We sell to fruit and rice growers and small spraying contractors through farm-supply catalogues, and they keep asking for a crop-spraying quadcopter that one person can run from a pickup. It should carry 10 litres (10 kg) and stay up for 10 minutes fully loaded, with transmitter included. I expect about 200 a year. Our customers already own 22.2 V, 16 Ah packs, 195 x 77 x 65 mm, so it flies on two of those in series, 44.4 V. Loaded hover should draw about 3,100 W. Full thrust must be at least 1.5 times the loaded weight, for gusts. With packs in and the tank empty I want it under 20 kg, because one person lifts it.

For the spraying, the liquid runs at up to 3.5 bar through standard farm nozzles, and a full tank should be gone in under 5 minutes. Put the outermost nozzles at least 1.6 m apart. On level ground every nozzle has to sit at least 50 mm up, and none may touch if it lands rolled by 8 degrees. The helper must be able to refill from either side.

For transport it has to pack down by hand, without tools, into 850 x 850 mm of floor and 900 mm of height, standing on its own feet. It lives in sun, dust and drifting chemical, and gets hosed off. A bent arm or a broken blade has to be changed at the field edge with ordinary hand tools, since our buyers are a long way from a workshop.

The designer's answer:

**Lifting 10 kg on 3.1 kW**

The mass limit allows 20 kg plus 10 kg of liquid, so each of four rotors would hover at 74 N. With 610 mm propellers the ideal power is already 3.0 kW, which leaves no room for losses. With 762 mm it is 2.4 kW, and the drive would still have to be 77% efficient from battery to air. So the power sets the weight, and 20 kg is too much. I budget 14.5 kg. The parts as drawn add up to about 16.7 kg by estimate, so I work with 26.7 kg at take-off. Ideal power is then 2.0 kW and the drive needs 65%, which is hard but possible.

I take the 762 mm propellers. The rotors stand 650 mm from the centre on the diagonals, 919 mm from their neighbours, with 157 mm between tips.

Full thrust is 127 N a rotor at 4,100 rpm. The motor turns the propeller directly:

- Torque is about 2.3 N m in hover and 4.4 N m at full throttle. The motor is rated for 2.5 and 5. That leaves 8% in hover, so its heat is to be measured.
- At 100 rpm/V the motor gives 0.095 N m per ampere, so full throttle takes about 47 A from an 80 A controller.
- Two 6901 bearings carry the 127 N, a small part of their 1.5 kN static rating.

**Arms that the thrust holds shut**

Arms that swing sideways are the obvious fold. Their hinges would sit 245 mm from each centreline and the outer arms are 303 mm long, so the two arms on a side would run into each other unless they lay at two heights. I fold them down instead. The hinge pin lies 33 mm under the arm's axis, so lift closes the joint: 127 N x 0.303 m = 38 N m, or about 0.7 kN where the knuckle faces meet at the top. The latch only carries the arm's weight at rest and the jolts of landing.

The latch is a flat lever on an upright post. Its spring turns a tooth behind a lug on the outer knuckle. The tooth's arc is 2 mm off centre on a 26 mm radius, a 4.4 degree wedge that locks itself and takes up wear. Two disc springs press nylon washers on the hinge tongue with 660 N. At a friction of 0.25 that gives 2 N m, so a released arm is braked as it falls and meets its stop gently. It stops at 100 degrees with the motor bell 30 mm off the ground.

Carbon tubes and plates would be less than 1 kg lighter. I choose aluminium because stock tube is sawn, drilled, pinched and pinned directly, and I pay for it in hover power. The arm tube is 28.575 x 1.2 mm. At its inner pin hole the moment is 127 N x 0.265 m = 34 N m, which gives 56 MPa on the net section and about 150 at the hole's edge, of a yield of 276. Inboard of the hinge is a tapered root, moulded in glass-filled nylon. It sees 15 MPa at its nose, where 45 N m meets a 41.7 mm tube, and about 24 at the outer root screw's hole; creep at that, in hot sun, has yet to be worked out.

Two clamps 44 mm apart hold each root between two octagonal plates of 1.9 mm 7075, 302 mm across and 70 mm apart. The outer clamp takes about 1.5 kN, so I want both plates working, one on each side of it. Laminate walls bedded in silicone, foam seals round the roots and a foam bung in each root's inner end are there to keep mist out of the bay.

Each blade hangs on its own pivot, 45 mm from the rotor axis, and folds back along the arm. A blade weighs about 60 g with its centre at 0.18 m, so it pulls 2 kN at full speed. The 24 x 8 mm eye round its 12.5 mm bush takes 22 MPa. At 1,600 blades a year I mould them in glass-filled nylon, with one tool for each hand.

**Tank, packs and legs**

The tank sits between the legs on two cross tubes, and the packs lie in a well in its top, so the heavy things stay near the centre. Liquid, tank, pump and packs come to 15.6 kg. At twice their weight, shared evenly, each 19.05 x 0.9 mm cross tube carries 153 N and sees about 76 MPa, if the brackets on the legs take nothing. One tank serves two filler necks, 209 mm out on each side and clear of the body. It is rotomoulded in HDPE: 200 a year suits a simple tool, and the shape is hollow with side spouts. Blind pockets take the screw inserts, so no screw reaches the liquid.

**Spraying low without scraping**

Fixed booms would give 1.86 m of width to carry about. Mine hinge between the two legs of each side, 156 mm up, and stand upright for transport, leaning 11 degrees inward so that their weight holds them on the stop. A second hinge lets the outer half fold back. Lowered level, the nozzle tips would be 47 mm off the ground and would touch at about 4 degrees of roll. I stop the booms 6 degrees above level. The tips then stand 60 and 114 mm up, and a skid touches first until 10.5 degrees. The price is that the fans tilt by 6 degrees.

Four 110-015 nozzles pass 2.4 L/min at 3 bar. A 5 L/min diaphragm pump with a 3.5 bar bypass feeds them through 8 mm hose. Each nozzle has an anti-drip valve.

**Making, wiring and putting together**

Plates are laser cut and hard anodised against the mist. Clamps, knuckles and pods are milled from 6061: they carry precise bores, and 800 to 1,600 a year doesn't call for castings. Roots and leg tees are moulded. The canopy is vacuum formed.

Power and signal leads run inside the arms, with a turn and a half of slack in each root for the folding hinge. Each root's bung is drawn back into the bay while they are threaded, then slipped over them and pressed home before the canopy goes on. Every arm plugs into one distribution board under the canopy.

Side frames come first, then the cross tubes and tank between them, then the centre body on the leg sockets, then arms, booms and propellers. Blades are matched in pairs by weight, so a broken one means changing both: two bolts and their nuts. To change an arm you take off the receivers and canopy, undo two pinch screws and two root screws, and unplug it. Taking the receivers off first is a nuisance that I accept.

**Against the brief**

- 10 litres: met; the tank holds about 11 to the brim by estimate.
- 3,100 W in hover: to be tested. My estimate is 3.1 to 3.2 kW, right on the line, and any added mass breaks it. If it comes out higher, tubes and plates must be carbon.
- 10 minutes: to be tested. 3,100 W for 0.17 h is 527 Wh of the packs' 710.
- 1.5 times the weight: to be tested. 4 x 127 N is 1.9 times 262 N on fresh packs. At 42 V the motors can't reach 4,100 rpm, and I expect about 1.7.
- Under 20 kg: met by estimate at 16.7 kg; to be weighed.
- Tank empty in 5 minutes: 4.2 minutes at 3 bar. It needs at least 2.1 bar at the tips; to be tested.
- Nozzle spread and clearance: met, at 1.86 m against 1.6 and, even with the skids' foam crushed flat, 54 mm against 50 and 9.9 degrees against 8.
- Folded size: met, at about 745 x 740 x 810 mm of 850 x 850 x 900, with no tools.
- Refilling from either side: met, by a 40 mm neck on each.
- The customers' packs, 3.5 bar and the transmitter: met, but for the packs' current. The packs lie side by side on a 156 mm tray, the pump's bypass opens at 3.5 bar, and a bought transmitter is included. At full throttle the packs must give 188 A, about 12 C; the buyer has yet to tell us their rating and plugs.
- Field repair: met with hex keys, a spanner and fresh threadlocker, if spare blades are sold in matched pairs. The balance after a change is to be tested.
- Chemical, dust and hosing: to be tested, once each root has a drain hole. Most of the metal is coated or stainless and the bay's walls are sealed, but the motors draw outside air past their windings. Without bungs a folded arm would be open at the hinge, by 29 mm into its root and 24 mm into its tube, which faces up. So a bung of closed-cell foam closes the root at its inner end, where the leads don't slide, and another closes the tube just inside its mouth. At 55 mm in a 54.5 mm bore and 26.7 mm in a 26.2 mm one, both are squeezed all round, and silicone seals the leads in them. Only 4 mm of the root's bung sits inside the root, short of a screw, so silicone holds its rim too. The tube's mouth can still hold about 10 ml of water above its bung, most of which runs out at the hinge as the arm is raised. The root is wider than its mouth and can hold about 45 ml against its bung, which doesn't run out. It needs a 4 mm drain hole in its underside, just outside the body, where lift puts about 24 MPa at the hole's edge; the model still lacks it. Until the bungs have passed a hosing test, nobody may hose straight into a folded hinge.
- Sun: not shown. The white HDPE, PP and acetal parts need UV-stabilised grades, which aren't specified yet.
- 200 a year: every process suits it; not costed.

Three weak spots remain. The blades' nylon may see 55 to 63 MPa at the notches round the eye, and lift bends their roots as well, so both must be summed against the fatigue strength of hot, damp nylon, and the eye thickened if need be, before a long spin test above full speed. Full throttle takes about 188 A through a 150 A fuse and plugs rated 300 A for 10 s, so it is for gusts and not for climbing. A pilot may hold it all the same, and a blown fuse drops the aircraft, and the packs' voltage alone wouldn't give warning of it. So a current sensor on the distribution board reports to the flight controller, which is set to ease the current to 140 A within 5 seconds. 1.5 times the weight needs 188 A x (1.5 / 1.9)^1.5 = 132 A, and at 42 V 132 A x 44.4 / 42 = 140 A; whether the fuse carries that in a warm bay, and 188 A for the 5 seconds before, is to be tested; if it fails, fuse and plugs must be bigger. And losing one rotor brings the aircraft down, as with any quadcopter. This stays open until the buyer is asked whether to add a parachute.

design.py (build123d, millimetres) builds the pieces and their assembly, and ends with product, the parts list, where each made piece names the folder of its shop programs. Its other words: bodies: what moves as one, the first standing still; joins: how the copies of a body hold; joints: a tree, each at 0 in the pose drawn; stops: copies that meet at the end of a range; springs: their two ends; cables: drawn only; order: each copy with the way it comes from, and how far; show: about six seconds of the product at work; beside: lies by the product; carries: the load of its use; yearly: how many are made in a year; spec: the ratings, loads, sizes and flows of such a product; drives: what moves each axis; tools: tool points with their payload; balances: it walks, flies, swims or balances. Part 1 of 4:

FILE: design.py
"""Folding crop-spraying quadcopter, 10 litres. +y is the front."""

import math
from functools import cache

from build123d import *


def sin(degrees):
    return math.sin(math.radians(degrees))


def cos(degrees):
    return math.cos(math.radians(degrees))


def tan(degrees):
    return math.tan(math.radians(degrees))


UP = (Align.CENTER, Align.CENTER, Align.MIN)
DOWN = (Align.CENTER, Align.CENTER, Align.MAX)

# Threads and holes
PITCH = {3: 0.5, 4: 0.7, 5: 0.8, 8: 1.25}
TAP_DRILL = {3: 2.5, 4: 3.3, 5: 4.2, 8: 6.8}
CLEAR = {3: 3.4, 4: 4.5, 5: 5.5}
LEAD_IN = 0.5
SLIT, DRAFT = 1.5, 0.6
PRESS, BEARING_PRESS = 0.03, 0.02  # pin holes, sockets and bearing seats are this much under size; the seats still grip at 85 C
DOWEL_D, DOWEL_L, DOWEL_CLEAR = 3, 6, 3.1
DOWEL_HOLE, DOWEL_DRILL = DOWEL_D - PRESS, 2.8
BOLT_HOLE = 4.2
LOW_NUT = (8, 3.2, 5)  # DIN 985 M5, on the sprung pivots: the bolt's thread passes right through its nylon ring

# Centre body
ARM_Z = 420
ARM_ANGLES = (45, 135, 225, 315)
BODY_HALF, BODY_CORNER, BODY_R = 151, 110, 8
BODY_GAP, PLATE_T = 70, 1.9
FLOOR_Z, ROOF_Z = ARM_Z - BODY_GAP / 2, ARM_Z + BODY_GAP / 2
HATCH_HALF, HATCH_CORNER, HATCH_R = 80, 44, 30
WALL_AT, WALL_T, WALL_HALF, WALL_PLAY = 139, 2, 89, 0.2
TAB_AT, TAB_W, TAB_SLOT = 25, 18, 2.4
LEAD_X, LEAD_Z, LEAD_D, LEAD_OFF = 45, ARM_Z - 4, 6, 3.2
GLAND_D, GLAND_HOLE, GROMMET_HOLE = 20, 20.2, 12
STANDOFF_D, MAST_D, MAST_L, MAST_WASHER_T, POST_THREAD = 6.35, 7.938, 64, 1, 10
MAST_FLAT, MAST_FLAT_L = 3.2, 9
CANOPY_SCREWS = [(sx * 70, sy * 146) for sx in (1, -1) for sy in (1, -1)]
INNER_POSTS = [(sx * 130, sy * 30) for sx in (1, -1) for sy in (1, -1)]
MASTS = [(sx * 89, 105) for sx in (1, -1)]
MAST_CABLES = [(x, 82) for x, _ in MASTS]
MAST_CABLE_HOLE = 6

# Canopy
CANOPY_T, CANOPY_CORNER, CANOPY_R = 1.5, 106, 12
SEAL_T, SEAL_GAP, SPACER_D = 3, 2, 6
CANOPY_Z = ROOF_Z + PLATE_T + SEAL_GAP
NOTCH_AT, NOTCH_R = BODY_HALF + 4, 7
DIMPLE_R, DIMPLE_LEAN = 8, 12
# Level lines of the dome: height, to the side, front, rear, front corner, rear corner, crispness, sweep of the rear either side of its ridge
CANOPY_ROWS = [(0, 145, 142, 142, 176, 176, 44, 0), (6, 142, 140, 140, 172, 172, 32, 0), (11, 136, 138, 138, 163, 164, 20, 2), (16, 125, 136, 135, 153, 152, 14, 7),
               (21, 110, 134, 126, 145, 134, 12, 13), (26, 93, 132, 104, 139, 109, 11, 17), (30, 78, 130, 81, 134, 83, 10, 19), (33, 70, 128, 65, 130, 68, 10, 21),
               (36, 65, 125, 56, 125, 60, 10, 22), (38, 60, 121, 50, 120, 54, 10, 22)]

# Root clamps
CLAMP_AT = (124, 168)
CLAMP_T, CLAMP_HALF, CLAMP_SCREW_Y, CLAMP_THREAD = 8, 38, 24, 7
CLAMP_PINCH_Y, CLAMP_PINCH_Z, CLAMP_PINCH_THREAD, CLAMP_HEAD_D, KEY_HOLE = 34, 22, 10, 6, 5
CLAMP_FACES = (CLAMP_AT[1] - CLAMP_T / 2, CLAMP_AT[1] + CLAMP_T / 2)
SAW_D, SAW_NECK = 50, 12.7
SAW_OFF = SAW_NECK / 2 + 1.5

# Arm root
ROOT_D, ROOT_NOSE_D, ROOT_WALL = 60, 42, 3
ROOT_PLAY, NOSE_PLAY = 0.1, 0.3  # the clamped seat is turned; the nose is bonded as moulded
ROOT_COLLAR_D, ROOT_COLLAR_L = 63, 3
ROOT_FROM, ROOT_FLARE, ROOT_WAIST, ROOT_NOSE, ROOT_TO = 118, 183, 240, 294, 340
ROOT_WAIST_D = 49
LOOP_FROM, LOOP_R, LOOP_PITCH = 150, 14, 70
# Foam bungs: the root's ends short of the root screw, the tube's starts where the leads lie still on the arm
BUNG_L, ROOT_BUNG_D, ROOT_BUNG_AT, TUBE_BUNG_D, TUBE_BUNG_AT = 8, 55, ROOT_FROM - 4, 26.7, 20
# Each lead in a bung: to the left, up, diameter
ROOT_LEADS = [(-9, LOOP_R, 4), (-15, LOOP_R, 4), (0, 0, 2.5)]
TUBE_LEADS = [(3.6, -4, 4), (-3.6, -4, 4), (0, -8, 2.5)]

# Arm hinge: x runs outward from the knuckles' faces
HINGE_AT, FOLD_ANGLE = 355, 100
PIN_X, PIN_Z, PIN_D, LUG_R = -8, -33, 6, 8
INNER_D, INNER_L, INNER_WAY, INNER_BLOCK = 47, 59, 29, 22
INNER_SEAT = ROOT_TO - (HINGE_AT - INNER_L)
FORK_W, FORK_FLOOR, HINGE_PIN_L = 30, PIN_Z + LUG_R + 0.5, 30
TONGUE_W, TONGUE_L, TAIL_L, BUSH_D, BUSH_L, BUSH_OUT = 16, 17, 14, 8, 6, 0.7
# Two disc springs press the sleeve and two nylon washers on the tongue with 660 N: 2 N m, which takes up nine tenths of the arm's fall
WASHER_T, FRICTION_D, HINGE_DISC = 1, 16, (12.5, 6.2, 0.7, 0.075)  # the discs' free cone is 0.3
PRESSER_D, PRESSER_L, PRESSER_FLANGE, PRESSER_T, PRESSER_PLAY, PRESSER_HOLE = 9, 6.5, 19.05, 1.2, 0.04, 6.03
FORK_CHEEKS = (-TONGUE_W / 2 - WASHER_T, TONGUE_W / 2 + WASHER_T + PRESSER_T + 0.2)
EAR_HALF, EAR_R, EAR_OUT, EAR_BLEND, EAR_SEAT = 5, 4.5, 3.5, 6, 6.4
INNER_DOWEL, OUTER_DOWEL = -33, 30
OUTER_D, OUTER_L, OUTER_FLANGE, OUTER_WAY = 34, 55, 7, 24

# Arm latch: its spring turns it clockwise into the wedge, and on to its stop when the arm is folded
POST_X, PAD_W, PAD_Z = -9, 20, 25.5
LEVER_L, LEVER_W, LEVER_HUB, LEVER_H, LEVER_T, LEVER_RIB, LEVER_TAIL, LEVER_BOSS = 41, 22, 14, 5.4, 3, 2.5, 11, 7.2
LEVER_Z, LATCH_ANGLE = PAD_Z + LEVER_BOSS, 40
TOOTH_T, TOOTH_W, TOOTH_H, TOOTH_BITE = 5, 16, 5.5, 0.03
CATCH_R, CATCH_OFF, CATCH_W = 26, -2, 12  # a self-locking wedge of 4.4 degrees, which draws 0.35 in 10 degrees
CATCH_TOP, CATCH_FOOT = LEVER_Z - 0.5, LEVER_Z - TOOTH_H - 0.5
POST_D, POST_L, POST_SUNK, POST_HEAD_D, LEVER_HOLE = 5, 10, 2, 9.5, 5.03
LEVER_SEAT = POST_L - POST_SUNK - LEVER_BOSS - 0.2
STOP_R, STOP_L, STOP_SUNK, STOP_SLOT, STOP_DEEP = 5.5, 10, 7, 3.3, 3.3
WIRE_D, COIL_R, COIL_PITCH, COIL_LOW, COIL_FROM, COIL_ANGLE, COIL_PRELOAD = 1.2, 8.3, 1.25, 1.15, 250, 1370, 60
SPRING_LEG, SPRING_BEND, SPRING_HOOK, HOOK_HOLE, HOOK_DEEP = 7, 1.5, 3, 1.6, 4.5

# Outer arm and motor pod: heights from the arm's axis
ROTOR_AT = 650
TUBE_D, TUBE_WALL, TUBE_BORE = 28.575, 1.2, 28.7
POD_D, POD_WALL, POD_LOW, POD_TOP, POD_DECK = 88, 2, -22, 20, 2.5
NECK_FROM, NECK_TO, NECK_SEAT, NECK_WAY, NECK_DOWEL = -90, -47, 42, 22, -83
NECK_GROOVES, GROOVE_W, GROOVE_L, GROOVE_Z = (-54, -64, -74), 3.2, 24, 15.5
TUBE_FROM, TUBE_TO = HINGE_AT + OUTER_FLANGE, ROTOR_AT + NECK_FROM + NECK_SEAT
COVER_T, COVER_PCD, COVER_BOSS, COVER_THREAD = 1.52, 80, 8, 8
PHASE_AT, PHASE_HOLE, PHASE_BORE, PHASE_SEAT, PHASE_PANEL = 32.8, 14, 10, 18.5, 1.5
PHASE_LEAD_D, PHASE_LOOP, PHASE_PLUG, PHASE_SOCKET = 4, 29, (19, 7, 16), (22, 12, 10)
ESC_L, ESC_W, ESC_H, ESC_SCREW_Y, LENS_X, LENS_W, LENS_L, LENS_H = 50, 38, 18, 12, -18, 22, 44, 8

# Motor
MOTOR_D, MOTOR_PCD, MOTOR_THREAD, SPIGOT_D = 88, 35, 9, 28
BASE_LOW, STATOR_LOW, STATOR_TOP = 18, 26, 44
STATOR_D, STATOR_BORE, STATOR_SHOULDER, STATOR_SLOTS, COIL_END = 81, 44, 47, 36, 3.5
STATOR_KEY_Z, STATOR_KEY_SUNK = 31, 4.5
RING_BORE, RING_LOW, RING_TOP, RING_PRESS, MAGNETS, AIR_GAP = 85, 24.5, 51, 0.09, 42, 0.4  # the steel ring still grips the aluminium bell at 0 C
BEARING_BORE, BEARING_D, BEARING_W, BEARING_SHOULDER = 12, 24, 6, 21  # 6901, sealed, clearance C3
BELL_TOP, BELL_ROOF, BELL_SPIGOT, BELL_BOSS_D, BELL_BOSS, BELL_NOSE_D, BELL_RIM_D = 56.5, 54.5, 45, 39, 49.5, 15.5, 80
VANES, VANE_T, VANE_BLEND, VENT_D, VENT_AT, VENT_LOW = 8, 2, 5.6, 32, 53, RING_TOP + 0.5
SHAFT_HEAD_D, SHAFT_HEAD_H, SHAFT_PRESS, SHAFT_THREAD, HEAVY_WASHER_T = 15.875, 3, 0.04, 10, 2
JOURNAL_D, SHAFT_END = BEARING_BORE - 0.02, BASE_LOW - 0.15  # the retainer seats on the shaft and doesn't load the balls
SLIP = 0.06

# Propeller: heights from the top of the bell
PROP_PCD, FOOT_D, FOOT_T, PILOT_D = 31, 40, 4, 16
BAR_W, BAR_T, BAR_LOW, BAR_END_D, BAR_SCREW_Y, BLOCK_L, BAR_THREAD = 15, 6.6, 10, 18, 19.5, 48, 9
TOP_BAR_T, TOP_BAR_HOLE, HUB_BORE, PILOT_DEEP = 3.42, 5, 10, 3.5
BULGE_D, CHANNEL_W, CHANNEL_FROM, CHANNEL_TO, CHANNEL_DEEP = 22, 6.35, 16, 30, 1.2
BLADE_AT, BLADE_EYE_D, BLADE_EYE_T, BLADE_WASHER_D, BLADE_WASHER_T = 45, 24, 8, 18, 1.6
BLADE_BUSH_D, BLADE_HOLE, BLADE_WAIST_D, BLADE_WAIST_W = 12.5, 6.03, 11.7, 2
BLADE_CORE_R, BLADE_CORE_W, BLADE_CORE_ANGLE, BLADE_CORE_DEEP = 8, 1.6, 60, 3
BLADE_BOLT_L = 20  # its shoulder ends inside the hub, so that the nut sets the blade's friction
BAR_HIGH = BAR_LOW + BAR_T + 2 * BLADE_WASHER_T + BLADE_EYE_T
BLADE_Z = BAR_LOW + BAR_T + BLADE_WASHER_T + BLADE_EYE_T / 2
# Blade sections: from the pivot, leading edge, trailing edge, thickness, angle, camber as a share of the chord
BLADE_ROWS = [(0, 10, 10, 5.6, 0, 0), (15, 12, 13.5, 5.6, 2, 0), (35, 14, 24, 5.2, 9, 0.03), (60, 16.5, 38, 4.5, 14, 0.05), (90, 18, 46, 4.3, 15, 0.05),
              (120, 18, 45, 4, 13.5, 0.05), (160, 17, 39, 3.7, 11.3, 0.05), (200, 15.5, 32, 3.3, 9.6, 0.05), (245, 14, 24.5, 2.9, 8.2, 0.05),
              (290, 12.3, 17.5, 2.5, 7.1, 0.05), (338, 10.5, 10.5, 2, 6.3, 0.05)]
AEROFOIL = ((0, 0), (0.08, 0.6), (0.3, 1), (0.65, 0.72), (1, 0))  # shares of the chord and of the thickness
BLADE_LAND, BLADE_L, BLADE_TIP_R = 0.9, 336, 22
BLADE_SWING = {1: 120, -1: 126}  # from straight out until the trailing or the leading edge meets the hub
BLADE_MEET = 12  # two folded blades touch when their toes add up to this
SPINS = (1, -1, 1, -1)  # 1: anticlockwise from above
HUB_TURNS = (5, -4, 1, 1)
BLADE_TOES = ((4, 0), (1, 2), (1, 2), (4, -1))

# Landing gear: distances along a leg count from the skid's axis
SKID_X, SKID_Z, SKID_L, SLEEVE_L, SLEEVE_D = 312, 16, 504, 165, 32
LEG_Y, SPLAY = 70, 25
GEAR_D, GEAR_WALL, GEAR_BORE, GEAR_SLIP = 19.05, 0.9, 19.1, 19.2
RAIL_AT, CROSS_AT, BRACKET_AT = 75, 117, 316
LEG_TOP = (FLOOR_Z - PLATE_T - SKID_Z) / cos(SPLAY)
TEE_D, STEM_D, STEM_L, STEM_WAY, STEM_BOLT, STEM_PAD_D, STEM_PAD = 25.5, 25, 29, 16.5, 19, 11, 13.5
PINCH_AT, PINCH_D, PINCH_HALF = 15.5, 8.4, 5.5
SQUARE_SEAT, SLANT_SEAT = 13, 18
SOCKET_D, SOCKET_FLAT, SOCKET_SEAT, SOCKET_L, SOCKET_BOLT = 26, 12, 10, 48, 32
SOCKET_IN, SOCKET_OUT, SOCKET_HALF, SOCKET_THREAD = 19, 12, 21, 8.5
SOCKET_SCREWS = [(u, v) for u in (5, -11) for v in (16, -16)]
BRACKET_D, BRACKET_T, BRACKET_W, BRACKET_BACK, BRACKET_REACH = 27, 14, 12, 13, 28


def leg_x(z):
    return SKID_X - (z - SKID_Z) * tan(SPLAY)


RAIL_Z, CROSS_Z = SKID_Z + RAIL_AT * cos(SPLAY), SKID_Z + CROSS_AT * cos(SPLAY)
CROSS_L, RAIL_L = 2 * (leg_x(CROSS_Z) - SLANT_SEAT), 2 * (LEG_Y - SQUARE_SEAT)
LEG_L = LEG_TOP - SOCKET_SEAT - SQUARE_SEAT

# Tank
TANK_WALL, TANK_R, TANK_EDGE = 3, 14, 8
TANK_LOW, TANK_HIP, TANK_WIDEST, TANK_TOP = CROSS_Z + GEAR_D / 2, 215, 270, 312
TANK_FOOT, TANK_FRONT, TANK_REAR, TANK_KEEL = 85, 136, -158, 104
WELL_Z, WELL_HALF = 280, 90
FILLER_X, FILLER_Y, SPOUT_W, SPOUT_ROOT, SPOUT_KNEE, SPOUT_TOP, SPOUT_BLEND = 209, -121, 64, 200, 244, 308, 2
FILLERS = [(sx * FILLER_X, FILLER_Y) for sx in (1, -1)]
FILLER_D, FILLER_H, FILLER_PITCH, FILLER_HOLE, FILLER_BORE = 52, 21, 3, 46, 40
FILLER_FLANGE, FILLER_RELIEF, FILLER_RELIEF_W, FLANGE_T = 54, 48, 5, 2
CAP_CORE, CAP_RUN_OUT, NECK_NOSE = 48.6, 4.5, 2.5
CAP_WALL, CAP_H, CAP_RIBS, CAP_RIB_D, CAP_VENT, GASKET_T, GASKET_GAP = 2.5, 22, 10, 4, 4, 2, 1.6
STRAINER_D, STRAINER_RIM, STRAINER_SEAT = 43, 1, (43.4, 1.5)
OUTLET_AT, OUTLET_TURN = (40, -24), 12  # a hand's fingers pass between the cap, the cross tube and the pump
OUTLET_D, OUTLET_L, OUTLET_PITCH, OUTLET_HOLE, OUTLET_BORE, OUTLET_RELIEF, OUTLET_RELIEF_W = 30, 17, 2, 25, 21, 27.3, 3.15
OUTLET_CAP_D, OUTLET_CAP_H, OUTLET_CAP_DEEP, OUTLET_CAP_THREAD = 41.275, 31, 21, 15
OUTLET_MOUTH, FLUTES, FLUTE_D, FLUTE_AT, FLUTE_L = (31, 3), 8, 11.113, 23.5, 22
OUTLET_GASKET, OUTLET_GAP = (35, 28.6, 2), 1.78
PORT_D, PORT_PITCH, PORT_DRILL = 13.16, 1.337, 11.8  # G1/4
INSERT_D, INSERT_L, INSERT_FLANGE, INSERT_PITCH, POCKET_D, POCKET_DEEP = 6.5, 8, 12, 1, 5.6, 9.5
TRAY_HALF_X, TRAY_HALF_Y, TRAY_T, TRAY_Z = 78, 116, 2, WELL_Z + FLANGE_T
TRAY_SCREWS = [(sx * 60, sy * 107) for sx in (1, -1) for sy in (1, -1)]
TRAY_WINDOWS = [(sx * 38, y) for sx in (1, -1) for y in (-62, 0, 62)]
BATTERY = (77, 195, 65)
STRAP_Y, STRAP_W, STRAP_T = 31, 20, 1.5
PUMP_X, PUMP_Y, PUMP_DROP, PUMP_HEAD_X, PUMP_PORT = -36, 27, 34, -55, 38
PUMP_FEET = [(sx * 32, sy * 26.5) for sx in (1, -1) for sy in (1, -1)]
PUMP_END, PUMP_PLUG_Z, PUMP_PLUG = 55, -13, (8, 8, 18)
PUMP_Z = TANK_LOW - FLANGE_T - PUMP_DROP
OUTLET_Z = TANK_LOW - FLANGE_T - OUTLET_GAP
HOSE_D, HOSE_BORE, HOSE_SEAT, ELBOW_H, ELBOW_REACH = 8, 5.5, 15, 15.5, 23.5

# Booms: z runs along the boom from its pivot
BOOM_D, BOOM_WALL, BOOM_BORE, NOZZLE_BORE = 15.875, 0.9, 16, 15.95
BOOM_LEAN, BOOM_RISE = 11, 6  # stowed from upright, and lowered from level: the spray tips then stand 60 and 114 above the ground
BOOM_SWING, BOOM_PIVOT = 90 + BOOM_LEAN - BOOM_RISE, (15, 71)
CLEVIS_W, CLEVIS_GAP, CLEVIS_HALF, CLEVIS_PINCH, CLEVIS_EYES, CLEVIS_EYE_D = 20, 12, 14, (8, -17), [(5, 24), (12, 45)], 18
THRUST_D, THRUST_L, THRUST_HOLE, BOOM_DISC = 10, 5, 10.2, (10, 5.2, 0.5, 0.06)  # the discs' free cone is 0.25
CLEVIS_OUTLINE = [(-8, -23), (8, -23), (8, -12), (CLEVIS_HALF, -6), (CLEVIS_HALF, 10), (35, 53), (35, 62), (21, 81), (7, 81), (-3, 58), (-CLEVIS_HALF, 6), (-CLEVIS_HALF, -6), (-8, -12)]
BOOM_SOCKET_D, BOOM_TONGUE, BOOM_SOCKET, BOOM_SEAT, BOOM_MOUTH = 21, 10, 25, 28, 56
BOOM_REST, BOOM_HEEL, PIVOT_HOLE, FOLD_HOLE = 11, 13, 5.1, 4.1
BOOM_FOLD, BOOM_END, INNER_NOZZLE = 286, 639, 122
KNUCKLE_L, KNUCKLE_LUG, KNUCKLE_PIVOT, KNUCKLE_LUG_R, KNUCKLE_LUG_T, KNUCKLE_SHIM = 28, 12, -19, 5, 6, 0.8
KNUCKLE_STOP, KNUCKLE_WAY = 2, 14
SWING_X, SWING_FORK_W, SWING_SLOT, SWING_D, SWING_EYE, SWING_L = 19.2, 13, 5.2, 4, 10, 30
NOZZLE_CLAMP_D, NOZZLE_CLAMP_T, NOZZLE_SEAT, NOZZLE_LUG, NOZZLE_LUG_W, NOZZLE_PINCH = 36, 14, 19, 28, 14, 13
OUTER_NOZZLE = BOOM_END - NOZZLE_CLAMP_T / 2
NOZZLE_D, NOZZLE_FROM, NOZZLE_L, INLET_X, INLET_H, VALVE_X, TIP_X = 20, 7, 74, 17, 17, 44, 84
BOOM_TIES, HOSE_TIE_X, LEAD_TIE_AT, LEAD_TIE_X, PUMP_LEAD_D = (206, 446), 160, 250, -130, 3.5

# Electrics
BOARD_HALF, BOARD_CORNER, BOARD_T, BOARD_LIFT = 56, 38, 2, 10
BOARD_SCREWS = [(sx * 50, sy * 24) for sx in (1, -1) for sy in (1, -1)]
BOARD_Z = FLOOR_Z + BOARD_LIFT
BOARD_TOP = BOARD_Z + BOARD_T
SOCKET_AT, XT60, XT30, AUX_AT = 55, (8.2, 15.6, 8), (10.2, 5.2, 7), [(-14, 50), (14, 50)]
WIRE_PADS = [(24, -47), (-24, -47)]  # plus, minus
WIRE_HOLE, XT60_HOLE, XT60_PITCH, XT30_HOLE, XT30_PITCH = 5.6, 4.5, 7.2, 1.8, 5
FUSE_Y, FUSE, FUSE_THREAD = -72, (56, 22, 20), 7
FUSE_SCREWS = [(s * 20, FUSE_Y) for s in (1, -1)]
DAMPER, CONTROLLER = (40, 56, 4), (46, 62, 17)
CONTROLLER_TOP, SIGNAL_PLUG, PLUG_DEEP = BOARD_TOP + DAMPER[2] + CONTROLLER[2], (9, 5, 10), 6
PORTS = {"arm 1": (16, 24), "arm 2": (-16, 24), "arm 3": (-16, -24), "arm 4": (16, -24), "right mast": (16, 12), "left mast": (-16, 12),
         "supply": (0, 24), "battery volts": (0, 12), "radio": (16, 0), "lamp": (-16, 0), "pump": (-16, -12), "battery amps": (0, -12)}
SENSOR_AT, SENSOR = (0, -44), (26, 16, 6)
REGULATOR_AT, REGULATOR = (0, 112), (44, 28, 12)
DRIVER_AT, DRIVER = (-104, 0), (26, 46, 14)
RADIO_AT, RADIO = (104, 0), (26, 44, 14)
AERIALS, AERIAL_D, AERIAL_L, AERIAL_STUD = [(128, 0), (-128, 0)], 10, 52, (6, 8)
LAMP_Y, LAMP = -24, (22, 22, 14)
RECEIVER_D, RECEIVER_H, RECEIVER_CROWN, RECEIVER_NOSE = 68, 16, 51, 41
COLLAR_D, COLLAR_H = 16, 10
RECEIVER_Z = ROOF_Z + PLATE_T + MAST_WASHER_T + MAST_L
PLUG_Y, PLUG_Z, MAIN_PLUG, MAIN_PITCH = -180, 368, (24, 12, 20), 12

# Transmitter
RADIO_SET_AT, RADIO_SET_TURN, RADIO_SET_H = (-80, -423), 3, 46
GIMBAL_AT, GIMBAL_D, SCREEN_Y, GRILLE_Y = (51, 18), 52, -54, 64
PANEL, GRILLE, TRIM = (104, 42, 2), (38, 14, 3), (24, 5, 3)
TRIMS = [(s * x, y, angle) for s in (1, -1) for x, y, angle in ((17, 18, 90), (54, -18, 0))]


def octagon(half, corner, radius):
    with BuildSketch() as outline:
        Polygon((half, -corner), (half, corner), (corner, half), (-corner, half), (-half, corner), (-half, -corner), (-corner, -half), (corner, -half), align=None)
        fillet(outline.vertices(), radius)
    return outline.sketch


def on_circle(sketch, radius):
    """The corners where something meets a circle round the origin."""
    return [v for v in sketch.vertices() if abs(math.hypot(v.X, v.Y) - radius) < 0.01 and abs(v.Y) > 0.01]


def turned(point, angle):
    return (point[0] * cos(angle) - point[1] * sin(angle), point[0] * sin(angle) + point[1] * cos(angle))


def facing(origin, direction):
    return Location(Plane(origin, z_dir=direction))


def drilled(d, depth):
    Cylinder(d / 2, depth, align=DOWN, mode=Mode.SUBTRACT)


def drill_depth(size, thread):
    return thread + 3 * PITCH[size]


def tapped(size, thread):
    drilled(size, thread)
    drilled(TAP_DRILL[size], drill_depth(size, thread))


def seat(d, depth):
    """A bore with its lead-in."""
    drilled(d, depth)
    Cone(d / 2, d / 2 + LEAD_IN, LEAD_IN, align=DOWN, mode=Mode.SUBTRACT)


def saw_slit(start, end):
    """What the slitting saw takes on its way from start to end."""
    with BuildSketch() as kerf:
        SlotCenterPoint(((start[0] + end[0]) / 2, (start[1] + end[1]) / 2), end, SAW_D)
    return kerf.sketch


def spun(*points):
    with BuildSketch(Plane.XZ) as section:
        Polygon(*points, align=None)
    return section.sketch


def stepped(*points):
    """A turned outline, as diameters and heights from one end of the axis to the other."""
    return spun((0, points[0][1]), *[(d / 2, z) for d, z in points], (0, points[-1][1]))


# Centre body

CLAMP_SCREWS = [turned((r, s * CLAMP_SCREW_Y), a) for a in ARM_ANGLES for r in CLAMP_AT for s in (1, -1)]
ROOT_SCREWS = [turned((r, 0), a) for a in ARM_ANGLES for r in CLAMP_AT]
LEG_SCREWS = [(sx * (leg_x(FLOOR_Z - PLATE_T) + u), y + v) for sx in (1, -1) for y in (LEG_Y, -LEG_Y) for u, v in SOCKET_SCREWS]
WALL_SLOTS = [(turned((s * TAB_AT, WALL_AT), a), a) for a in (0, 90, 180, 270) for s in (1, -1)]


def plate_outline():
    blank = octagon(BODY_HALF, BODY_CORNER, BODY_R)
    with BuildSketch() as outline:
        add(blank)
        with Locations(*CLAMP_SCREWS, *CANOPY_SCREWS, *INNER_POSTS):
            Circle(CLEAR[3] / 2, mode=Mode.SUBTRACT)
        for place, angle in WALL_SLOTS:
            with Locations(place):
                SlotCenterToCenter(TAB_W, TAB_SLOT, rotation=angle, mode=Mode.SUBTRACT)
    return outline.sketch


def make_bottom_plate():
    with BuildPart() as plate:
        extrude(plate_outline(), PLATE_T)
        with Locations(*BOARD_SCREWS, *FUSE_SCREWS):
            Hole(CLEAR[3] / 2)
        with Locations(*LEG_SCREWS):
            Hole(CLEAR[4] / 2)
        with Locations(*AERIALS):
            Hole(AERIAL_STUD[0] / 2 + 0.2)
    return plate.part


def make_top_plate():
    with BuildPart() as plate:
        extrude(plate_outline(), PLATE_T)
        extrude(octagon(HATCH_HALF, HATCH_CORNER, HATCH_R), PLATE_T, mode=Mode.SUBTRACT)
        with Locations(*MASTS):
            Hole(CLEAR[4] / 2)
        with Locations(*ROOT_SCREWS):
            Hole(CLEAR[3] / 2)
        with Locations(*[turned((r, -CLAMP_PINCH_Y), a) for a in ARM_ANGLES for r in CLAMP_AT]):
            Hole(KEY_HOLE / 2)  # a key reaches the pinch screws
    return plate.part


REAR_WALL_HOLES = [(s * LEAD_X, LEAD_Z - ARM_Z, GLAND_HOLE) for s in (1, -1)]
LAMP_WALL_HOLES = [(0, 0, GROMMET_HOLE)]


def make_side_wall(holes=()):
    high = BODY_GAP - WALL_PLAY
    with BuildPart() as wall:
        with BuildSketch() as outline:
            Rectangle(2 * WALL_HALF, high)
            with GridLocations(2 * TAB_AT, 0, 2, 1):
                Rectangle(TAB_W, high + 2 * (PLATE_T - WALL_PLAY))
            with Locations(*[(sx * TAB_AT + side * (TAB_W / 2 + 2), sy * high / 2) for sx in (1, -1) for side in (1, -1) for sy in (1, -1)]):
                Circle(2, mode=Mode.SUBTRACT)  # reliefs beside the tabs
            for x, y, d in holes:
                with Locations((x, y)):
                    Circle(d / 2, mode=Mode.SUBTRACT)
        extrude(amount=WALL_T)
    return wall.part


def make_rear_wall():
    return make_side_wall(REAR_WALL_HOLES)


def make_lamp_wall():
    return make_side_wall(LAMP_WALL_HOLES)


def post(d, length, size, both_ends):
    with BuildPart() as rod:
        Cylinder(d / 2, length, align=UP)
        chamfer(rod.edges().filter_by(GeomType.CIRCLE), 0.3)
        with Locations(facing((0, 0, 0), (0, 0, -1)), *[facing((0, 0, length), (0, 0, 1))] * both_ends):
            tapped(size, POST_THREAD)
    return rod.part


STANDOFF, MAST = (STANDOFF_D, BODY_GAP, 3, True), (MAST_D, MAST_L, 4, False)


def make_standoff():
    return post(*STANDOFF)


def make_mast():
    """The receiver's set screw bears on the flat, so that the compass keeps its heading."""
    rod = post(*MAST)
    with BuildPart() as mast:
        add(rod)
        with Locations((0, -MAST_FLAT, MAST_L)):
            Box(MAST_D, MAST_D, MAST_FLAT_L, align=(Align.CENTER, Align.MAX, Align.MAX), mode=Mode.SUBTRACT)
    return mast.part


CLAMP_SLIT = ((-SAW_D, -CLAMP_HALF - SAW_OFF), (0, -CLAMP_HALF - SAW_OFF))


def make_root_clamp():
    """Each arm's two are screwed down on a mandrel, so that their bores line up."""
    high = BODY_GAP / 2
    with BuildPart() as clamp:
        with BuildSketch(Plane.YZ):
            RectangleRounded(2 * CLAMP_HALF, BODY_GAP, 1)
        extrude(amount=CLAMP_T / 2, both=True)
        with Locations(facing((CLAMP_T / 2, 0, 0), (1, 0, 0))):
            seat(ROOT_D, CLAMP_T)
        with Locations(*[facing((0, s * CLAMP_SCREW_Y, up * high), (0, 0, up)) for s in (1, -1) for up in (1, -1)]):
            tapped(3, CLAMP_THREAD)
        with Locations((0, 0, high)):
            drilled(3, high)
        with Locations((0, -CLAMP_PINCH_Y, high)):
            drilled(CLAMP_HEAD_D, high - CLAMP_PINCH_Z)
            drilled(CLEAR[3], high)
        with Locations((0, -CLAMP_PINCH_Y, 0)):
            tapped(3, CLAMP_PINCH_THREAD)
        extrude(saw_slit(*CLAMP_SLIT), SLIT / 2, both=True, mode=Mode.SUBTRACT)
    return clamp.part


def make_corner_seal():
    """It lies on the outer clamp, round the root, and the ends of two walls press into it."""
    with BuildPart() as seal:
        with BuildSketch():
            Rectangle(2 * CLAMP_HALF, BODY_GAP)
            Circle(ROOT_D / 2 - 1, mode=Mode.SUBTRACT)
        extrude(amount=SEAL_T)
    return seal.part


def dome_radius(row, angle):
    """A level line of the canopy is an octagon whose corners melt as the dome rises, and whose rear comes to a point."""
    _, side, front, rear, front_corner, rear_corner, crisp, swept = row
    flanks = [(0, side), (45, front_corner), (90, front), (135, front_corner), (180, side), (225, rear_corner), (315, rear_corner), (270 + math.copysign(swept, cos(angle)), rear * cos(swept))]
    return sum((max(cos(angle - normal), 0) / reach) ** crisp for normal, reach in flanks) ** (-1 / crisp)


def dome_line(k, inset):
    below, row, above = CANOPY_ROWS[max(k - 1, 0)], CANOPY_ROWS[k], CANOPY_ROWS[min(k + 1, len(CANOPY_ROWS) - 1)]
    points = []
    for angle in range(-90, 270, 4):
        slope = math.atan2(above[0] - below[0], dome_radius(below, angle) - dome_radius(above, angle))
        radius = dome_radius(row, angle) - inset * math.tan(slope / 2)
        points.append(Vector(radius * cos(angle), radius * sin(angle), row[0] + CANOPY_T - inset))
    return Wire([Edge.make_spline(points, periodic=True, parameters=list(range(len(points) + 1)))])


@cache
def dome(inset):
    return Solid.make_loft([dome_line(k, inset) for k in range(len(CANOPY_ROWS))])


def dimpled_dome(inset):
    """The dome with a dimple behind each screw of the rim."""
    high = CANOPY_ROWS[-1][0]
    with BuildPart() as form:
        add(dome(inset))
        with Locations(*[(x, y, -1) for x, y in CANOPY_SCREWS]):
            Cone(DIMPLE_R + inset, DIMPLE_R + inset + high * tan(DIMPLE_LEAN), high, align=UP, mode=Mode.SUBTRACT)
    return form.part


@cache
def on_dome(x, y):
    """A place on the canopy, with z out of it and x downhill."""
    at, normal = max(dome(0).find_intersection_points(Axis((x, y, 0), (0, 0, 1))), key=lambda hit: hit[0].Z)
    return Location(Plane(at, normal.cross(normal.cross(Vector(0, 0, 1))), normal))


CANOPY_HOLES = [*[(at, GROMMET_HOLE) for at in MASTS], *[(at, MAST_CABLE_HOLE) for at in MAST_CABLES]]


def canopy_outline(hole):
    blank = octagon(BODY_HALF, CANOPY_CORNER, CANOPY_R)
    with BuildSketch() as outline:
        add(blank)
        with Locations((NOTCH_AT, 0), (-NOTCH_AT, 0)):
            Circle(NOTCH_R, mode=Mode.SUBTRACT)
        with Locations(*CANOPY_SCREWS):
            Circle(hole / 2, mode=Mode.SUBTRACT)
    return outline.sketch


def make_canopy():
    outside, room = dimpled_dome(0), dimpled_dome(CANOPY_T)
    with BuildPart() as canopy:
        extrude(canopy_outline(CLEAR[3]), CANOPY_T)
        add(outside)
        add(room, mode=Mode.SUBTRACT)
        for at, d in CANOPY_HOLES:
            with Locations(on_dome(*at)):
                Cylinder(d / 2, 6 * CANOPY_T, mode=Mode.SUBTRACT)
    return canopy.part


def make_canopy_seal():
    _, side, front, _, corner, *_ = CANOPY_ROWS[0]
    with BuildPart() as seal:
        extrude(canopy_outline(SPACER_D + 0.2), SEAL_T)
        with BuildSketch() as opening:
            Rectangle(2 * side, 2 * (front - 2))
            Rectangle(2 * corner, 2 * corner, rotation=45, mode=Mode.INTERSECT)
            fillet(opening.vertices(), CANOPY_R)
        extrude(amount=SEAL_T, mode=Mode.SUBTRACT)
    return seal.part


def make_distribution_board():
    with BuildPart() as board:
        with BuildSketch():
            Rectangle(2 * BOARD_HALF, 2 * BOARD_HALF)
            Rectangle(*[(BOARD_HALF + BOARD_CORNER) * math.sqrt(2)] * 2, rotation=45, mode=Mode.INTERSECT)
            with Locations(*BOARD_SCREWS):
                Circle(1.6, mode=Mode.SUBTRACT)
            with Locations(*WIRE_PADS):
                Circle(WIRE_HOLE / 2, mode=Mode.SUBTRACT)
            with Locations(*[turned((SOCKET_AT, s * XT60_PITCH / 2), a) for a in ARM_ANGLES for s in (1, -1)]):
                Circle(XT60_HOLE / 2, mode=Mode.SUBTRACT)  # AMASS XT60 pins
            with Locations(*[(x + s * XT30_PITCH / 2, y) for x, y in AUX_AT for s in (1, -1)]):
                Circle(XT30_HOLE / 2, mode=Mode.SUBTRACT)  # AMASS XT30 pins
        extrude(amount=BOARD_T)
    return board.part


def make_damping_pad():
    with BuildPart() as pad:
        with BuildSketch():
            RectangleRounded(*DAMPER[:2], 3)
        extrude(amount=DAMPER[2])
    return pad.part


# Arms

ROOT_HOLES = [*[(x, ROOT_D, CLEAR[3]) for x in CLAMP_AT], (HINGE_AT + INNER_DOWEL, ROOT_NOSE_D, DOWEL_CLEAR)]  # place, the root's size there, hole
ROOT_SEAT = [(ROOT_D - ROOT_PLAY - 1.6, ROOT_FROM), (ROOT_D - ROOT_PLAY, ROOT_FROM + 0.8), (ROOT_D - ROOT_PLAY, CLAMP_FACES[1]), (ROOT_COLLAR_D, CLAMP_FACES[1])]


def root_bore():
    """The room inside an arm root, which tapers all the way for its core."""
    wide, narrow = ROOT_D / 2 - ROOT_WALL, ROOT_NOSE_D / 2 - ROOT_WALL
    with BuildSketch() as section:
        with BuildLine():
            Polyline((ROOT_FLARE, wide - 0.4), (ROOT_FROM, wide - 0.4 + (ROOT_FLARE - ROOT_FROM) * tan(DRAFT)), (ROOT_FROM, 0), (ROOT_TO, 0),
                     (ROOT_TO, narrow + 0.2 - (ROOT_TO - ROOT_NOSE) * tan(DRAFT)), (ROOT_NOSE, narrow + 0.2))
            ThreePointArc((ROOT_NOSE, narrow + 0.2), (ROOT_WAIST, ROOT_WAIST_D / 2 - ROOT_WALL), (ROOT_FLARE, wide - 0.4))
        make_face()
    return section.sketch


def root_shell(stock=0):
    """stock: what the mould leaves on the clamped seat."""
    wide, narrow, collar = ROOT_D / 2, (ROOT_NOSE_D - NOSE_PLAY) / 2, CLAMP_FACES[1] + ROOT_COLLAR_L
    seat_line = [(x, min(d / 2 + stock, ROOT_COLLAR_D / 2)) for d, x in reversed(ROOT_SEAT)]
    with BuildPart() as root:
        with BuildSketch():
            with BuildLine():
                Polyline((ROOT_FLARE, wide), (collar + 3, wide), (collar, ROOT_COLLAR_D / 2), *seat_line, (ROOT_FROM, 0), (ROOT_TO, 0), (ROOT_TO, narrow - 0.8), (ROOT_TO - 0.8, narrow), (ROOT_NOSE, narrow))
                ThreePointArc((ROOT_NOSE, narrow), (ROOT_WAIST, ROOT_WAIST_D / 2), (ROOT_FLARE, wide))
            make_face()
        revolve(axis=Axis.X)
        revolve(root_bore(), Axis.X, mode=Mode.SUBTRACT)
    return root.part


def make_arm_root():
    shell = root_shell()
    with BuildPart() as root:
        add(shell)
        for x, d, hole in ROOT_HOLES:
            with Locations((x, 0, d)):
                drilled(hole, d)
    return root.part


def bung(d, leads):
    """Closed-cell foam, slit from its edge to each lead; silicone seals the leads, the slits and the root bung's rim."""
    with BuildPart() as piece:
        with BuildSketch(Plane.YZ):
            Circle(d / 2)
            for y, z, lead_d in leads:
                with Locations((y, z)):
                    Circle(lead_d / 2 + 0.2, mode=Mode.SUBTRACT)
        extrude(amount=BUNG_L)
    return piece.part


def make_root_bung():
    return bung(ROOT_BUNG_D, ROOT_LEADS)


def make_tube_bung():
    return bung(TUBE_BUNG_D, TUBE_LEADS)


def ear_y(d):
    return d / 2 + EAR_OUT


def sleeve_section(d, sides):
    """A sleeve with a rib along each pinched side."""
    with BuildSketch(Plane.YZ) as section:
        Circle(d / 2)
        for side in sides:
            with Locations((side * (ear_y(d) + EAR_R) / 2, 0)):
                Rectangle(ear_y(d) + EAR_R, 2 * EAR_HALF)
        fillet(on_circle(section, d / 2), EAR_BLEND)
    return section.sketch


def flank(d):
    return d / 2 + 0.2


def ear_waste(d, side, mouth, end):
    """In plan, what is cut from a rib to leave one round ear at the sleeve's mouth."""
    way, rise = math.copysign(1, end - mouth), flank(d) + EAR_BLEND - ear_y(d)
    run, share = math.sqrt((EAR_R + EAR_BLEND) ** 2 - rise ** 2), EAR_R / (EAR_R + EAR_BLEND)
    foot, touch = (mouth + way * (EAR_R + run), side * flank(d)), (mouth + way * (EAR_R + share * run), side * (ear_y(d) + share * rise))
    with BuildSketch() as waste:
        with BuildLine():
            Polyline((mouth, side * ear_y(d)), (mouth - way, side * ear_y(d)), (mouth - way, side * d), (end, side * d), (end, side * flank(d)), foot)
            blend = TangentArc(foot, touch, tangent=(-way, 0))
            TangentArc(touch, (mouth, side * ear_y(d)), tangent=blend % 1)
        make_face()
    return waste.sketch


def ear_place(d, side, mouth, way):
    return (mouth + way * EAR_R, side * ear_y(d))


def ear_slit(d, side, mouth, way):
    y = side * (ear_y(d) + EAR_R + SAW_OFF)
    return (mouth - way * (SAW_D / 2 + 2), y), (mouth + way * 6, y)


def pinch(d, side, mouth, way):
    """Spot face, screw hole and slit of a pinch ear."""
    with Locations((*ear_place(d, side, mouth, way), d)):
        drilled(EAR_SEAT, d - EAR_HALF)
        drilled(CLEAR[3], d)
        drilled(3, 2 * d)
    extrude(saw_slit(*ear_slit(d, side, mouth, way)), SLIT / 2, both=True, mode=Mode.SUBTRACT)


def pin_seat(depth):
    """A reamed hole whose step stops the pin."""
    drilled(DOWEL_HOLE, depth)
    drilled(DOWEL_DRILL, depth + 1)


HOOK_AT = turned((COIL_R, -SPRING_LEG - SPRING_BEND), COIL_FROM)


def make_inner_knuckle():
    with BuildPart() as knuckle:
        extrude(sleeve_section(INNER_D, (1, -1)), -INNER_L)
        with BuildSketch(Plane.YZ) as head:
            Circle(INNER_D / 2)
            Rectangle(PAD_W, PAD_Z, align=(Align.CENTER, Align.MIN))
            Rectangle(FORK_W, -FORK_FLOOR, align=(Align.CENTER, Align.MAX))
            fillet(on_circle(head, INNER_D / 2), EAR_BLEND)
        extrude(amount=-INNER_BLOCK)
        with BuildSketch(Plane.XZ):
            with BuildLine():
                lug = CenterArc((PIN_X, PIN_Z), LUG_R, 220, 140)
                Polyline(lug @ 1, (0, FORK_FLOOR), (-INNER_BLOCK, FORK_FLOOR), (-INNER_BLOCK, FORK_FLOOR - 4), lug @ 0)
            make_face()
        extrude(amount=FORK_W / 2, both=True)
        with Locations((0, sum(FORK_CHEEKS) / 2, FORK_FLOOR)):
            Box(2 * INNER_L, FORK_CHEEKS[1] - FORK_CHEEKS[0], INNER_D, align=DOWN, mode=Mode.SUBTRACT)
        for side in (1, -1):
            extrude(ear_waste(INNER_D, side, -INNER_L, 1), INNER_D, both=True, mode=Mode.SUBTRACT)
            pinch(INNER_D, side, -INNER_L, 1)
        with Locations(facing((-INNER_L, 0, 0), (-1, 0, 0))):
            seat(ROOT_NOSE_D, INNER_SEAT)
        with Locations(facing((0, 0, 0), (1, 0, 0))):
            seat(INNER_WAY, INNER_L)
        with Locations(facing((PIN_X, FORK_W / 2, PIN_Z), (0, 1, 0))):
            drilled(PIN_D, FORK_W)
            drilled(PRESSER_D, FORK_W / 2)
        with Locations((POST_X, 0, PAD_Z)):
            drilled(POST_D, POST_SUNK)
            drilled(4, PAD_Z)
        with Locations((POST_X, STOP_R, PAD_Z)):
            pin_seat(STOP_SUNK)
        with Locations((POST_X + HOOK_AT[0], HOOK_AT[1], PAD_Z)):
            drilled(HOOK_HOLE, HOOK_DEEP)
        with Locations((INNER_DOWEL, 0, PAD_Z)):
            drilled(DOWEL_HOLE, PAD_Z)
    return knuckle.part


def make_outer_knuckle():
    over, stand = FOLD_ANGLE - 90, FORK_FLOOR - PIN_Z
    tail = (PIN_X - stand * cos(over) + TAIL_L * sin(over), PIN_Z - stand * sin(over) - TAIL_L * cos(over))
    top, root = PIN_Z + LUG_R, PIN_Z + 3
    nose = (tail[0] - (top - tail[1]) * tan(over), top)
    with BuildPart() as knuckle:
        extrude(sleeve_section(OUTER_D, (-1,)), OUTER_L)
        extrude(ear_waste(OUTER_D, -1, OUTER_L, -1), OUTER_D, both=True, mode=Mode.SUBTRACT)
        for d, length, blend in ((OUTER_D, TONGUE_L, EAR_BLEND), (INNER_D, OUTER_FLANGE, 3.5)):
            with BuildSketch(Plane.YZ) as section:
                Circle(d / 2)
                Rectangle(CATCH_W, CATCH_TOP, align=(Align.CENTER, Align.MIN))
                Rectangle(TONGUE_W, -root, align=(Align.CENTER, Align.MAX))
                fillet(on_circle(section, d / 2), blend)
            extrude(amount=length)
        with BuildSketch(Plane.XY.offset(CATCH_FOOT)):
            with Locations((POST_X + CATCH_R, 0)):
                Rectangle(6, OUTER_D)
            with Locations((POST_X, CATCH_OFF)):
                Circle(CATCH_R, mode=Mode.SUBTRACT)  # off centre, so that the tooth wedges
        extrude(amount=CATCH_TOP, mode=Mode.SUBTRACT)
        with BuildSketch(Plane.XZ) as tongue:
            Polygon((TONGUE_L, top), nose, tail, (tail[0] + 6, tail[1]), (TONGUE_L, root), align=None)  # its tail is the folded stop
            fillet(tongue.vertices().sort_by(Axis.X)[0], LUG_R + 1)
            fillet(tongue.vertices().group_by(Axis.Y)[0], 1.5)
        extrude(amount=TONGUE_W / 2, both=True)
        pinch(OUTER_D, -1, OUTER_L, -1)
        with Locations(facing((OUTER_L, 0, 0), (1, 0, 0))):
            seat(TUBE_BORE, OUTER_L - OUTER_FLANGE)
        with Locations(facing((0, 0, 0), (-1, 0, 0))):
            seat(OUTER_WAY, OUTER_L)
        with Locations(facing((PIN_X, TONGUE_W / 2, PIN_Z), (0, 1, 0))):
            drilled(BUSH_D, TONGUE_W)
        with Locations((OUTER_DOWEL, 0, OUTER_D)):
            drilled(DOWEL_HOLE, OUTER_D)
    return knuckle.part


PRESSER_FLAT = FORK_FLOOR - PIN_Z - 0.1
PRESSER_OUTLINE = [(PRESSER_D - PRESSER_PLAY - 0.6, PRESSER_L), (PRESSER_D - PRESSER_PLAY, PRESSER_L - 0.3), (PRESSER_D - PRESSER_PLAY, PRESSER_T), (PRESSER_FLANGE, PRESSER_T), (PRESSER_FLANGE, 0)]


def make_hinge_sleeve():
    """It slides in one cheek of the fork; its flat lies on the fork's floor, so that it can't turn."""
    with BuildPart() as sleeve:
        revolve(stepped(*PRESSER_OUTLINE), Axis.Z)
        Hole(PRESSER_HOLE / 2)
        with Locations((PRESSER_FLAT, 0, 0)):
            Box(PRESSER_FLANGE, PRESSER_FLANGE, PRESSER_T, align=(Align.MIN, Align.CENTER, Align.MIN), mode=Mode.SUBTRACT)
    return sleeve.part


def make_latch_lever():
    swing = LATCH_ANGLE - math.degrees((STOP_SLOT - DOWEL_D) / 2 / STOP_R)
    with BuildPart() as lever:
        with BuildSketch() as paddle:
            Polygon((0, -LEVER_HUB / 2 + 1), (LEVER_L, -LEVER_W / 2), (LEVER_L, LEVER_W / 2), (0, LEVER_HUB / 2 - 1), align=None)
            fillet(paddle.vertices().group_by(Axis.X)[-1], 3)
        extrude(amount=LEVER_T)
        with BuildSketch() as spine:
            Circle(LEVER_HUB / 2)
            with Locations((-LEVER_TAIL, 0)):
                Rectangle(LEVER_TAIL + LEVER_L, LEVER_RIB, align=(Align.MIN, Align.CENTER))  # the spring hooks on its tail
            fillet([v for v in on_circle(spine, LEVER_HUB / 2) if v.X > 0], 2)
        extrude(amount=LEVER_H)
        Cylinder(LEVER_HUB / 2, LEVER_BOSS, align=DOWN)
        with BuildSketch() as tooth:
            with Locations((0, CATCH_OFF)):
                Circle(CATCH_R + TOOTH_T)
                Circle(CATCH_R - TOOTH_BITE, mode=Mode.SUBTRACT)
            Rectangle(LEVER_L, TOOTH_W, align=(Align.MIN, Align.CENTER), mode=Mode.INTERSECT)
            fillet(tooth.vertices(), 1.5)
        extrude(amount=-TOOTH_H)
        Hole(LEVER_HOLE / 2)
        with Locations((0, 0, LEVER_H)):
            drilled(POST_HEAD_D, LEVER_H - LEVER_SEAT)
        with BuildSketch(Plane.XY.offset(-LEVER_BOSS)):
            SlotArc(CenterArc((0, 0), STOP_R, 90 - swing, 2 * swing, mode=Mode.PRIVATE), STOP_SLOT)
        extrude(amount=STOP_DEEP, mode=Mode.SUBTRACT)
    return lever.part


COIL_HIGH = COIL_LOW + COIL_PITCH * COIL_ANGLE / 360
SPRING_TAIL = (LEVER_RIB + WIRE_D) / 2 - SPRING_BEND
SPRING_TIPS = ((*HOOK_AT, COIL_LOW - SPRING_BEND - SPRING_HOOK), (-COIL_R, -SPRING_TAIL - SPRING_BEND, COIL_HIGH + SPRING_BEND + SPRING_HOOK))


def make_latch_spring():
    """Hooking it on winds it up, so that it presses the lever into the wedge with 0.1 N m; z = 0 is the knuckle's pad."""
    coil = Rot(0, 0, COIL_FROM) * Helix(COIL_PITCH, COIL_HIGH - COIL_LOW, COIL_R, center=(0, 0, COIL_LOW))
    with BuildPart() as spring:
        with BuildLine() as path:
            add(coil)
            for end, way, leg, tip, up in ((coil @ 0, -(coil % 0), SPRING_LEG, SPRING_TIPS[0], -1), (coil @ 1, coil % 1, SPRING_TAIL, SPRING_TIPS[1], 1)):
                straight = Line(end, end + way * leg)
                bend = TangentArc(straight @ 1, Vector(*tip[:2], (straight @ 1).Z + up * SPRING_BEND), tangent=way)
                Line(bend @ 1, bend @ 1 + (bend % 1) * SPRING_HOOK)
        wire = path.wire()
        with BuildSketch(Plane(wire @ 0, z_dir=wire % 0)):
            Circle(WIRE_D / 2)
        sweep(path=wire)
    return spring.part


def tube(d, wall, length, holes=()):
    """Holes: distance from the start, angle round the tube, diameter, and whether both walls are drilled."""
    with BuildPart() as piece:
        with BuildSketch():
            Circle(d / 2)
            Circle(d / 2 - wall, mode=Mode.SUBTRACT)
        extrude(amount=length)
        for at, angle, size, through in holes:
            with Locations(facing((d * cos(angle), d * sin(angle), at), (cos(angle), sin(angle), 0))):
                drilled(size, 2 * d if through else d)
    return piece.part


ARM_TUBE = (TUBE_D, TUBE_WALL, TUBE_TO - TUBE_FROM, [(at - TUBE_FROM, 0, DOWEL_CLEAR, False) for at in (HINGE_AT + OUTER_DOWEL, ROTOR_AT + NECK_DOWEL)])

LEG = (GEAR_D, GEAR_WALL, LEG_L, [(STEM_BOLT, 0, BOLT_HOLE, True), (BRACKET_AT - SQUARE_SEAT, 0, BOLT_HOLE, True), (LEG_TOP - SOCKET_BOLT - SQUARE_SEAT, 90, BOLT_HOLE, True)])
RAIL = (GEAR_D, GEAR_WALL, RAIL_L, [(at, angle, BOLT_HOLE, True) for at, angle in ((STEM_BOLT, 0), (RAIL_L / 2, BOOM_RISE - SPLAY), (RAIL_L - STEM_BOLT, 0))])
CROSS_TUBE = (GEAR_D, GEAR_WALL, CROSS_L, [(at, 0, BOLT_HOLE, True) for at in (STEM_BOLT, CROSS_L - STEM_BOLT)])
SKID = (GEAR_D, GEAR_WALL, SKID_L, [])
INNER_BOOM = (BOOM_D, BOOM_WALL, BOOM_FOLD - KNUCKLE_STOP - BOOM_SEAT, [])
OUTER_BOOM = (BOOM_D, BOOM_WALL, BOOM_END - BOOM_FOLD - KNUCKLE_STOP, [])
SLEEVE = (SLEEVE_D, (SLEEVE_D - GEAR_D + 0.4) / 2, SLEEVE_L, [])


def make_arm_tube():
    return tube(*ARM_TUBE)


COVER_SCREWS = [turned((COVER_PCD / 2, 0), a) for a in ARM_ANGLES]
MOTOR_SCREWS = [turned((MOTOR_PCD / 2, 0), a) for a in ARM_ANGLES]
PROP_SCREWS = [turned((PROP_PCD / 2, 0), a) for a in ARM_ANGLES]


def make_motor_pod():
    with BuildPart() as pod:
        extrude(Pos(NECK_TO, 0, 0) * sleeve_section(OUTER_D, (-1,)), NECK_FROM - NECK_TO)
        extrude(ear_waste(OUTER_D, -1, NECK_FROM, NECK_TO + 1), OUTER_D, both=True, mode=Mode.SUBTRACT)
        with BuildSketch(Plane.XY.offset(POD_LOW)) as plan:
            Circle(POD_D / 2)
            Rectangle(-NECK_TO, 2 * flank(OUTER_D), align=(Align.MAX, Align.CENTER))
            fillet(on_circle(plan, POD_D / 2), EAR_BLEND)
        extrude(amount=POD_TOP - POD_LOW)
        with BuildSketch(Plane.XY.offset(POD_LOW)) as room:
            Circle(POD_D / 2 - POD_WALL)
            with Locations(*COVER_SCREWS):
                Circle(COVER_BOSS / 2, mode=Mode.SUBTRACT)
            fillet(on_circle(room, POD_D / 2 - POD_WALL), EAR_BLEND)
        extrude(amount=POD_TOP - POD_DECK - POD_LOW, mode=Mode.SUBTRACT)
        pinch(OUTER_D, -1, NECK_FROM, 1)
        with Locations(facing((NECK_FROM, 0, 0), (-1, 0, 0))):
            seat(TUBE_BORE, NECK_SEAT)
            drilled(NECK_WAY, -NECK_FROM)
        with Locations(*[facing((x, 0, s * GROOVE_Z), (0, 0, s)) for x in NECK_GROOVES for s in (1, -1)]):
            Box(GROOVE_W, GROOVE_L, OUTER_D, align=UP, mode=Mode.SUBTRACT)
        with Locations((NECK_DOWEL, 0, OUTER_D)):
            drilled(DOWEL_HOLE, OUTER_D)
        with Locations((0, 0, POD_TOP)):
            seat(SPIGOT_D, POD_DECK)
            with Locations(*MOTOR_SCREWS):
                drilled(CLEAR[4], POD_DECK)
            with Locations((PHASE_AT, 0)):
                drilled(PHASE_HOLE, POD_DECK)
                drilled(PHASE_SEAT, POD_DECK - PHASE_PANEL)
        with Locations(*[facing((x, y, POD_LOW), (0, 0, -1)) for x, y in COVER_SCREWS]):
            tapped(3, COVER_THREAD)
    return pod.part


ESC_SCREWS = [(14, s * ESC_SCREW_Y) for s in (1, -1)]


def make_pod_cover():
    with BuildPart() as cover:
        with BuildSketch():
            Circle(POD_D / 2)
            with Locations(*COVER_SCREWS, *ESC_SCREWS):
                Circle(CLEAR[3] / 2, mode=Mode.SUBTRACT)
            with Locations((LENS_X, 0)):
                RectangleRounded(LENS_W + 0.6, LENS_L + 0.6, 3, mode=Mode.SUBTRACT)
        extrude(amount=COVER_T)
    return cover.part


# Motor: air comes in under the magnet ring, passes the windings, and is flung out by the bell's vanes

BASE_FOOT = [(SPIGOT_D - SLIP - 0.6, BASE_LOW), (SPIGOT_D - SLIP, BASE_LOW + 0.3), (SPIGOT_D - SLIP, POD_TOP), (STATOR_SHOULDER, POD_TOP)]
BASE_TUBE = [(STATOR_SHOULDER, STATOR_LOW), (STATOR_BORE - SLIP, STATOR_LOW), (STATOR_BORE - SLIP, STATOR_TOP - LEAD_IN), (STATOR_BORE - SLIP - 2 * LEAD_IN, STATOR_TOP)]
BELL_RIM = [(RING_BORE - 2 * LEAD_IN, BELL_SPIGOT), (RING_BORE + RING_PRESS, BELL_SPIGOT + LEAD_IN), (RING_BORE + RING_PRESS, RING_TOP), (MOTOR_D, RING_TOP)]
BELL_EDGE = [(MOTOR_D, BELL_TOP - 1), (MOTOR_D - 2, BELL_TOP)]
SHAFT_STEM = [(JOURNAL_D - 2 * LEAD_IN, SHAFT_END), (JOURNAL_D, SHAFT_END + LEAD_IN), (JOURNAL_D, STATOR_TOP), (BEARING_BORE + SHAFT_PRESS, STATOR_TOP + 0.2),
              (BEARING_BORE + SHAFT_PRESS, BELL_TOP), (SHAFT_HEAD_D, BELL_TOP)]
SHAFT_HEAD = [(SHAFT_HEAD_D, BELL_TOP + SHAFT_HEAD_H - LEAD_IN), (SHAFT_HEAD_D - 2 * LEAD_IN, BELL_TOP + SHAFT_HEAD_H)]


def make_motor_base():
    with BuildPart() as base:
        revolve(stepped(*BASE_FOOT, *BASE_TUBE), Axis.Z)
        with Locations(facing((0, 0, STATOR_TOP), (0, 0, 1)), facing((0, 0, BASE_LOW), (0, 0, -1))):
            seat(BEARING_D - BEARING_PRESS, BEARING_W)
        Hole(BEARING_SHOULDER / 2, 2 * STATOR_TOP)
        with Locations(*[facing((x, y, POD_TOP), (0, 0, -1)) for x, y in MOTOR_SCREWS]):
            tapped(4, MOTOR_THREAD)
        with Locations(facing((STATOR_BORE / 2, 0, STATOR_KEY_Z), (1, 0, 0))):
            pin_seat(STATOR_KEY_SUNK)  # the key brings the stator's leads over the grommet
    return base.part


def bell_pockets():
    """The rooms between the vanes."""
    with BuildSketch(Plane.XY.offset(BELL_BOSS)) as rooms:
        Circle(BELL_RIM_D / 2)
        Circle(BELL_BOSS_D / 2, mode=Mode.SUBTRACT)
        with PolarLocations(0, VANES, 180 / VANES):
            Rectangle(MOTOR_D, VANE_T, align=(Align.MIN, Align.CENTER), mode=Mode.SUBTRACT)
        fillet([v for d in (BELL_RIM_D, BELL_BOSS_D) for v in on_circle(rooms, d / 2)], VANE_BLEND)
    return rooms.sketch


def make_motor_bell():
    pockets = bell_pockets()
    with BuildPart() as bell:
        revolve(stepped((BELL_NOSE_D, STATOR_TOP), (BELL_NOSE_D, BELL_BOSS), (BELL_RIM_D, BELL_BOSS), (BELL_RIM_D, BELL_SPIGOT), *BELL_RIM, *BELL_EDGE), Axis.Z)
        extrude(pockets, BELL_ROOF - BELL_BOSS, dir=(0, 0, 1), mode=Mode.SUBTRACT)
        with Locations((0, 0, VENT_LOW)):
            with PolarLocations(VENT_AT, VANES):
                Cylinder(VENT_D / 2, BELL_ROOF - VENT_LOW, align=UP, mode=Mode.SUBTRACT)  # vents in the rim
        with Locations((0, 0, BELL_TOP)):
            seat(BEARING_BORE, BELL_TOP)
            with Locations(*PROP_SCREWS):
                drilled(3, BELL_TOP)
    return bell.part


def make_motor_shaft():
    with BuildPart() as shaft:
        revolve(stepped(*SHAFT_STEM, *SHAFT_HEAD), Axis.Z)
        with Locations(facing((0, 0, SHAFT_END), (0, 0, -1))):
            tapped(5, SHAFT_THREAD)
    return shaft.part
